We build machine tool spindles and need a single-row angular contact ball bearing to carry the turning shaft, used in opposed, preloaded pairs.
The maker is a bearing ring turning and grinding shop that assembles by hand at the bench.

1. Volume is 20,000 bearings a year, at a works cost of €30 or less each.
2. It fits a 35 mm shaft seat (js4, matched to the bearing 0 to 0.004 mm tight) and a 62 mm H6 housing bore, in a place 14 mm wide. Sizes and running accuracy are to ISO 492 class 5.
3. The shaft shoulder is 41 mm in diameter and the housing shoulder has a 56 mm bore. Fillets at both are up to 1 mm. Spacers lie against the side faces, so no moving part between the rings may reach past them.
4. It runs continuously at 15,000 rpm on grease, with the bearing at up to 100 °C.
5. The basic dynamic radial rating to ISO 281 is at least 18.5 kN.
6. At standstill it takes a 15 kN radial blow from a tool crash, with no rolling contact above 4,200 MPa.
7. At standstill it takes 9 kN of thrust in one direction during tool release, without the contact running over a raceway edge. The partner bearing takes thrust the other way.
8. Any two from stock must pair back to back or face to face without shims. Clamped on our seats, a pair must carry 50 to 100 N of preload.
9. Each bearing stays together in handling, against a 100 N pull in its weak direction.
10. The spindle's labyrinths keep out coolant and chips. We add the grease.
11. There is no money for a new mould or forging die for this size, and no ball-filling machine.

---

### What the spindle asks of 13.5 mm of radius

The seats fix the bore at 35, the outside at 62 and the width at 14 mm. Two rings, a row of balls and whatever spaces them must share the 13.5 mm between shaft and housing. Three loads size them: the running load behind the 18.5 kN rating, the 15 kN crash and the 9 kN tool release. Speed and heat then limit how heavy the moving parts may be. The labyrinths do the sealing, so the bearing stays open.

### Getting enough balls in

A ring pair with full shoulders on both sides must be filled by pushing the rings off centre. That lets in about 11 balls of the size used here, and a rating of only 15.6 kN. One shoulder therefore has to go, so that a full row can enter.

Cutting down an inner shoulder would mean chilling the inner ring by about 100 K to pass a retaining lip, or warming the outer ring with the balls and cage in it. I cut down the outer ring's front shoulder instead, because a bare outer ring is easily warmed. The inner ring keeps two equal shoulders and fits either way round until it is matched.

### Seventeen balls of 7.938 mm

On a 49 mm pitch circle, 17 balls of 7.938 mm (5/16 inch) leave gaps of 49 × sin(180°/17) − 7.938 = 1.07 mm. The rating is 1.3 × 59.5 × cos15°^0.7 × 17^(2/3) × 7.938^1.8 = 20.8 kN. Nineteen balls of 7.144 mm would also fit, but give 18.3 kN. An eighteenth ball of the chosen size would leave cage bars of only 0.24 mm at the bore.

Ceramic balls would be lighter, but a set would take a large share of €30. A steel ball weighs 2.0 g and presses outward with 22 N at 15,000 rpm (0.00204 kg × 663² × 0.0245 m), which is more than the 14 N that the preload puts on it, but under 1% of what its groove must bear in the crash. Steel balls it is, bought to grade 10 and all from one gauge lot.

### A contact line at 15 degrees

A 25° contact would take thrust more directly. The ball's spin against the groove grows with the sine of the angle, though, so it would spin about 1.6 times as much and make more heat. At 15,000 rpm on grease I choose 15°, and let the shoulders deal with the thrust.

The groove centres lie on this line. The radial play that gives the angle is 0.024 mm, and an error of 0.002 mm in it moves the angle by about 0.6°. Rings and balls are therefore matched in sets.

### Grooves for the crash and the tool release

In a 15 kN crash the most loaded ball carries about 5 × 15,000 / (17 × cos15°) = 4.6 kN. The inner ring curves away from the ball, so its groove must hug the ball more closely: 4.09 mm radius, or 0.515 of the ball's diameter. The contact's half axes are then 2.43 and 0.228 mm, and the peak is 1.5 × 4,567 / (π × 2.43 × 0.228) = 3,940 MPa. At 0.53 it would reach about 4,500 MPa. The outer groove can be 0.53, or 4.21 mm, and comes to about 3,930 MPa.

Under 9 kN of thrust the contact line steepens to about 26°, and each ball carries 9,000 / (17 × sin26°) = 1.2 kN. The inner contact then reaches about 49° up the groove. Shoulders of 44.3 mm on the inner ring and 53.6 mm on the outer put both groove edges at 53°. An inner shoulder of 43.5 mm would end at about 45.5° and be overrun.

### A lip that holds the set together

The lip's bore is 56.88 mm, which is 0.05 mm less than the circle round the balls. Warming the outer ring by 100 K opens it by 0.000012 × 56.88 × 100 = 0.068 mm, so it drops over the balls and locks as it cools.

A bare corner between groove and lip would lie about 1.66 mm round the groove from the middle of a contact at 15°, inside the crash contact's 1.8 mm half length. A 5 mm radius blends it away. In front of the lip a cone opens to 57.2 mm and leads the ring over the balls.

### A light cage without a mould

Moulded polyamide needs a tool that we may not buy. A brass cage of this shape would weigh about 21 g. Cotton phenolic laminate weighs about 3.3 g, machines from tube and soaks up oil, so I use that.

The cage is a plain ring, 48.6 mm in the bore, 53.4 mm outside and 12 mm wide, with 17 radial pockets of 8.2 mm. Left to those pockets it would hang on the balls, so the outer ring's full shoulder centres it, with 0.1 mm of play a side. The pockets have 0.13 mm a side, so the cage reaches the shoulder before it hangs on a ball.

### Faces that pair from stock

The set is measured under preload and its faces are ground so that the unloaded inner ring stands 0.005 mm proud at the front and as far back at the rear. Clamping any two bearings closes this step in either opposed arrangement. It squeezes each ball by about 0.0013 mm, or 14 N, and 17 × 14.1 × sin15.8° = 65 N of preload on a seat with no interference.

### Making and assembling 20,000 a year

Both rings are turned from annealed 100Cr6 tube, which needs no dies. They are hardened to 62 HRC and ground, and their grooves are lapped. The outer ring's shoulder, groove, blend and lip are open to one formed wheel from the bore. Outer corners and the relief cone carry no ball, so they stay as turned and hardened.

The cage is turned from laminate tube in one holding, then drilled and reamed on a mandrel that backs its thin bars, and tumbled.

At the bench, the oil-soaked cage goes round the inner ring. The balls go in through the pockets from outside, held by a smear of grease. The warmed outer ring drops over them, relieved side first. No rivets or filling machine are needed.

### Check against the brief

**Cost:** not costed. The works cost at 20,000 a year has to be worked out against €30 before release. Steel balls, tube stock and the absence of moulds and dies serve it.

**Fit and accuracy:** 35, 62 and 14 mm are met as nominal sizes. Class 5 limits and runout are to be tested on each set.

**Shoulders and fillets:** met. The 1.4 mm corners clear a 1 mm fillet at the inner ring and at the outer ring's broad face. The outer ring's narrow face has a 1.2 mm corner, because 0.6 mm would foul the fillet and 1.4 mm would leave only 0.85 mm of flat face. The flat is now 1.05 mm wide, or 193 mm². In a back-to-back pair the 9 kN thrust leaves through the partner's narrow face, and presses on it with only 9,000 / 193 = 47 MPa.

**Moving parts inside the faces:** met. The cage ends 0.96 mm or more inside, against 0.13 mm of play in the pockets.

**15,000 rpm on grease at 100 °C:** to be tested. The laminate should last at up to about 120 °C.

**Dynamic rating:** met, at 20.8 kN.

**15 kN crash:** not yet shown. The grooves stay at or below 3,940 MPa, against 4,200 MPa allowed. The highest stress is on the lip's blend, estimated at 4,040 MPa, which leaves little margin and is still to be tested. It must also be worked out for a tight seat, where a lower contact angle brings the ball nearer the lip.

**9 kN thrust:** met by calculation, with about 4° of groove left at the inner ring.

**Pairing and preload:** any two pair without shims at 65 N on a seat with no interference, but preload is missed on one 0.004 mm tight, where it rises to about 200 N. The contact angle also falls to about 14° there, and further if the inner ring runs warmer than the outer. May the spacers between a pair be ground until the preload measured on its seats is 50 to 100 N? That gives up pairing without shims on tight seats, so release waits for your answer and for a tolerance on the 0.005 mm step. The model still lacks both the ground spacers and that tolerance.

**100 N pull:** to be tested. The lip should hold 150 N or more, but it is no thrust face in service.

The cage bars are the thinnest feature, at 0.74 mm at the bore. That is the price of 17 balls, and the 15,000 rpm test has to show that the bars last.

design.py (build123d, millimetres) builds the pieces and their assembly, and ends with product, the parts list, where each made piece names the folder of its shop programs. Its other words: bodies: what moves as one, the first standing still; joints: a tree, each at 0 in the pose drawn; couples: gears, screws, belts and cables; order: each copy with the way it comes from, and how far; show: about six seconds of the product at work; stands: false if it is held, hung or bolted down; mounted: what a wall, door or bench holds; planet: wheels on a carrier; part_of: the larger machine; yearly: how many are made in a year; spec: the ratings, loads, sizes and flows of such a product.

FILE: design.py
"""Single-row angular contact ball bearing 7007 C P5, open, with a laminated phenolic cage."""
from math import cos, radians, sin

from build123d import *


# Each ring is built about z: z = 0 is the back (the outer ring's broad face), z = WIDTH the front.
BORE = 35  # ISO 492 class 5, for a js4 shaft seat that is matched 0 to 0.004 tight
OUTSIDE = 62  # ISO 492 class 5, for an H6 housing seat
WIDTH = 14
CORNER_R = 1.4  # ISO 582, clears fillets of 1 on the shaft and in the housing
NARROW_CORNER_R = 1.2  # at the outer ring's narrow face; clears a fillet of 1 and leaves 1.05 of flat
EDGE_BREAK = 0.15
STAND_OUT = 0.005  # of the inner ring at the front; a clamped pair closes it with 65 N of preload

BALLS = 17
BALL_D = 7.938  # 5/16 inch, grade 10 of ISO 3290
CONTACT_ANGLE = 15  # suffix C
FIRST_BALL = 2  # degrees above +x
PITCH_D = 49  # keeps the balls' centres inside the cage's wall

INNER_SHOULDER_D = 44.3
INNER_GROOVE_R = 0.515 * BALL_D
OUTER_SHOULDER_D = 53.6  # guides the cage
OUTER_GROOVE_R = 0.53 * BALL_D
LIP_OVERLAP = 0.05  # on the diameter; the ring passes over the balls when 100 C warmer
LIP_BLEND_R = 5  # from the groove into the lip, so that a heavily loaded ball meets no edge
LIP_END_Z = 8.5  # the lip's land runs from the groove to here
MOUTH_D = 57.2  # of the relief cone

CAGE_BORE = 48.6
CAGE_OUTSIDE = 53.4
CAGE_WIDTH = 12
CAGE_CHAMFER = 0.25
POCKET_D = 8.2  # reamed; more play than the cage has in the shoulder

# The grooves' centres (r, z) lie on the contact line, so each ball touches both at the contact angle.
# The inner groove is in the middle of its ring; the whole offset is in the outer ring.
CONTACT_LINE = Vector(cos(radians(CONTACT_ANGLE)), -sin(radians(CONTACT_ANGLE)))
INNER_OFFSET = CONTACT_LINE * (INNER_GROOVE_R - BALL_D / 2)
INNER_GROOVE = Vector(PITCH_D / 2 + INNER_OFFSET.X, WIDTH / 2)
ROW_Z = STAND_OUT + INNER_GROOVE.Y - INNER_OFFSET.Y
OUTER_GROOVE = Vector(PITCH_D / 2, ROW_Z) - CONTACT_LINE * (OUTER_GROOVE_R - BALL_D / 2)
LIP_D = 2 * (INNER_GROOVE.X - INNER_GROOVE_R + BALL_D) - LIP_OVERLAP


def make_outer_ring():
    """A full shoulder behind the groove; a low, blended lip and a lead-in cone in front of it."""
    with BuildPart() as ring:
        with BuildSketch(Plane.XZ) as section:
            Polygon((OUTER_SHOULDER_D / 2, 0), (OUTSIDE / 2, 0), (OUTSIDE / 2, WIDTH), (MOUTH_D / 2, WIDTH),
                    (LIP_D / 2, LIP_END_Z), (LIP_D / 2, ROW_Z), (OUTER_SHOULDER_D / 2, ROW_Z), align=None)
            for face, radius in ((0, CORNER_R), (-1, NARROW_CORNER_R)):
                fillet(section.vertices().group_by(Axis.Y)[face].sort_by(Axis.X)[-1], radius)
                chamfer(section.vertices().group_by(Axis.Y)[face].sort_by(Axis.X)[0], EDGE_BREAK)
            with Locations(OUTER_GROOVE):
                Circle(OUTER_GROOVE_R, mode=Mode.SUBTRACT)
            fillet(section.vertices().sort_by_distance((LIP_D / 2, ROW_Z))[0], LIP_BLEND_R)
        revolve(axis=Axis.Z)
    return ring.part


def make_inner_ring():
    """A groove midway between two equal shoulders: the ring fits either way round."""
    with BuildPart() as ring:
        with BuildSketch(Plane.XZ) as section:
            with Locations((BORE / 2, 0)):
                Rectangle((INNER_SHOULDER_D - BORE) / 2, WIDTH, align=Align.MIN)
            fillet(section.vertices().group_by(Axis.X)[0], CORNER_R)
            chamfer(section.vertices().group_by(Axis.X)[-1], EDGE_BREAK)
            with Locations(INNER_GROOVE):
                Circle(INNER_GROOVE_R, mode=Mode.SUBTRACT)
        revolve(axis=Axis.Z)
    return ring.part


def make_cage():
    """A plain ring about its middle plane, with a radial through pocket for each ball."""
    with BuildPart() as cage:
        with BuildSketch(Plane.XZ) as section:
            with Locations(((CAGE_BORE + CAGE_OUTSIDE) / 4, 0)):
                Rectangle((CAGE_OUTSIDE - CAGE_BORE) / 2, CAGE_WIDTH)
            chamfer(section.vertices(), CAGE_CHAMFER)
        revolve(axis=Axis.Z)
        with PolarLocations(PITCH_D / 2, BALLS):
            Cylinder(POCKET_D / 2, BALL_D, rotation=(0, 90, 0), mode=Mode.SUBTRACT)
    return cage.part


def make_ball():
    with BuildPart() as ball:
        Sphere(BALL_D / 2)
    return ball.part


STANDING = Location((0, WIDTH / 2, OUTSIDE / 2), (90, 0, 0))
ROW = STANDING * Location((0, 0, ROW_Z), (0, 0, FIRST_BALL))
BALL_PLACES = [ROW * place for place in PolarLocations(PITCH_D / 2, BALLS)]

if __name__ == "__main__":
    ball = make_ball()
    assembly = Compound(children=[
        STANDING * make_outer_ring(),  # Outer ring-1
        STANDING * Location((0, 0, STAND_OUT)) * make_inner_ring(),  # Inner ring-1
        ROW * make_cage(),  # Cage-1
        *[place * ball for place in BALL_PLACES],  # Ball
    ])

# Rolling without slip: turns of the cage, and of a ball in its pocket, for one turn of the shaft.
CONTACT_SHARE = BALL_D * CONTACT_LINE.X / PITCH_D
CAGE_RATIO = (1 - CONTACT_SHARE) / 2
BALL_RATIO = -PITCH_D / BALL_D * (1 - CONTACT_SHARE**2) / 2
AXIS = {"at": ROW.position, "axis": ROW.z_axis.direction}
ROW_OF_BALLS = list(enumerate(BALL_PLACES, 1))

product = {
    "name": "Angular contact ball bearing 7007 C P5",
    "yearly": 20000,
    "part_of": "machine tool spindle",
    "pieces": {
        "Outer ring": {"folder": "outer_ring", "material": "bearing steel 100Cr6", "finish": "ground steel"},
        "Inner ring": {"folder": "inner_ring", "material": "bearing steel 100Cr6", "finish": "ground steel"},
        "Cage": {"folder": "cage", "material": "phenolic laminate", "finish": "#7d4a48 plastic"},
        "Ball": {"bought": f"BALL {BALL_D}", "material": "bearing steel 100Cr6", "finish": "polished steel"},
    },
    "bodies": {"outer ring": ["Outer ring-1"], "inner ring": ["Inner ring-1"], "cage": ["Cage-1"],
               **{f"ball {n}": [f"Ball-{n}"] for n, _ in ROW_OF_BALLS}},
    "joints": [
        # The hinges are the preloaded bearing; alone, its rings have end play and only the lip joins them
        {"name": "shaft", "type": "hinge", "on": "outer ring", "moves": "inner ring", **AXIS},
        {"name": "orbit", "type": "hinge", "on": "outer ring", "moves": "cage", **AXIS},
        # A ball is free in its pocket; its hinge is the axis that it rolls about
        *[{"name": f"spin {n}", "type": "hinge", "on": "cage", "moves": f"ball {n}", "at": place.position,
           "axis": (place * Rot(Y=CONTACT_ANGLE)).z_axis.direction} for n, place in ROW_OF_BALLS],
    ],
    "couples": [  # the preload from the opposed bearing presses the balls into both grooves
        {"follows": "orbit", "drive": "shaft", "ratio": CAGE_RATIO, "between": ["Ball-1", "Outer ring-1"],
         "friction": True, "planet": True},
        *[{"follows": f"spin {n}", "drive": "shaft", "ratio": BALL_RATIO, "between": [f"Ball-{n}", "Inner ring-1"],
           "friction": True, "planet": True} for n, _ in ROW_OF_BALLS],
    ],
    "order": [
        # Rings and balls come as a gauged set: a ball lot (steps of 0.001) that gives 15 degrees within 1.
        {"put": ["Inner ring-1"]},
        # The cage comes washed, dried and soaked in spindle oil.
        {"put": ["Cage-1"], "from": [0, -1, 0], "travel": 20},
        # Grease keeps the balls in their pockets until the outer ring is on.
        *[{"put": [f"Ball-{n}"], "from": place.x_axis.direction, "travel": 12} for n, place in ROW_OF_BALLS],
        # The outer ring goes on 100 C warmer, and its lip shrinks in behind the balls as it cools
        {"put": ["Outer ring-1"], "from": [0, 1, 0], "travel": 20},
    ],
    "show": [{"move": {"shaft": 900}, "seconds": 6, "steady": True}],
    "stands": False,
    "mounted": ["Outer ring-1"],  # in the spindle's housing
    "spec": {
        "size": [OUTSIDE, WIDTH, OUTSIDE],
        "grams": 149,
        "mates": [["Inner ring-1", "bearing 7007"], ["Outer ring-1", "bearing 7007"]],
        # Each load acts alone; the opposed bearing takes the thrust that a radial load sets up
        "loads": [{"on": "Inner ring-1", "newtons": 17500, "way": [0, 0, -1]},
                  {"on": "Inner ring-1", "newtons": 11000, "way": [0, 1, 0]}],  # greatest thrust, toward the full shoulder
    },
}
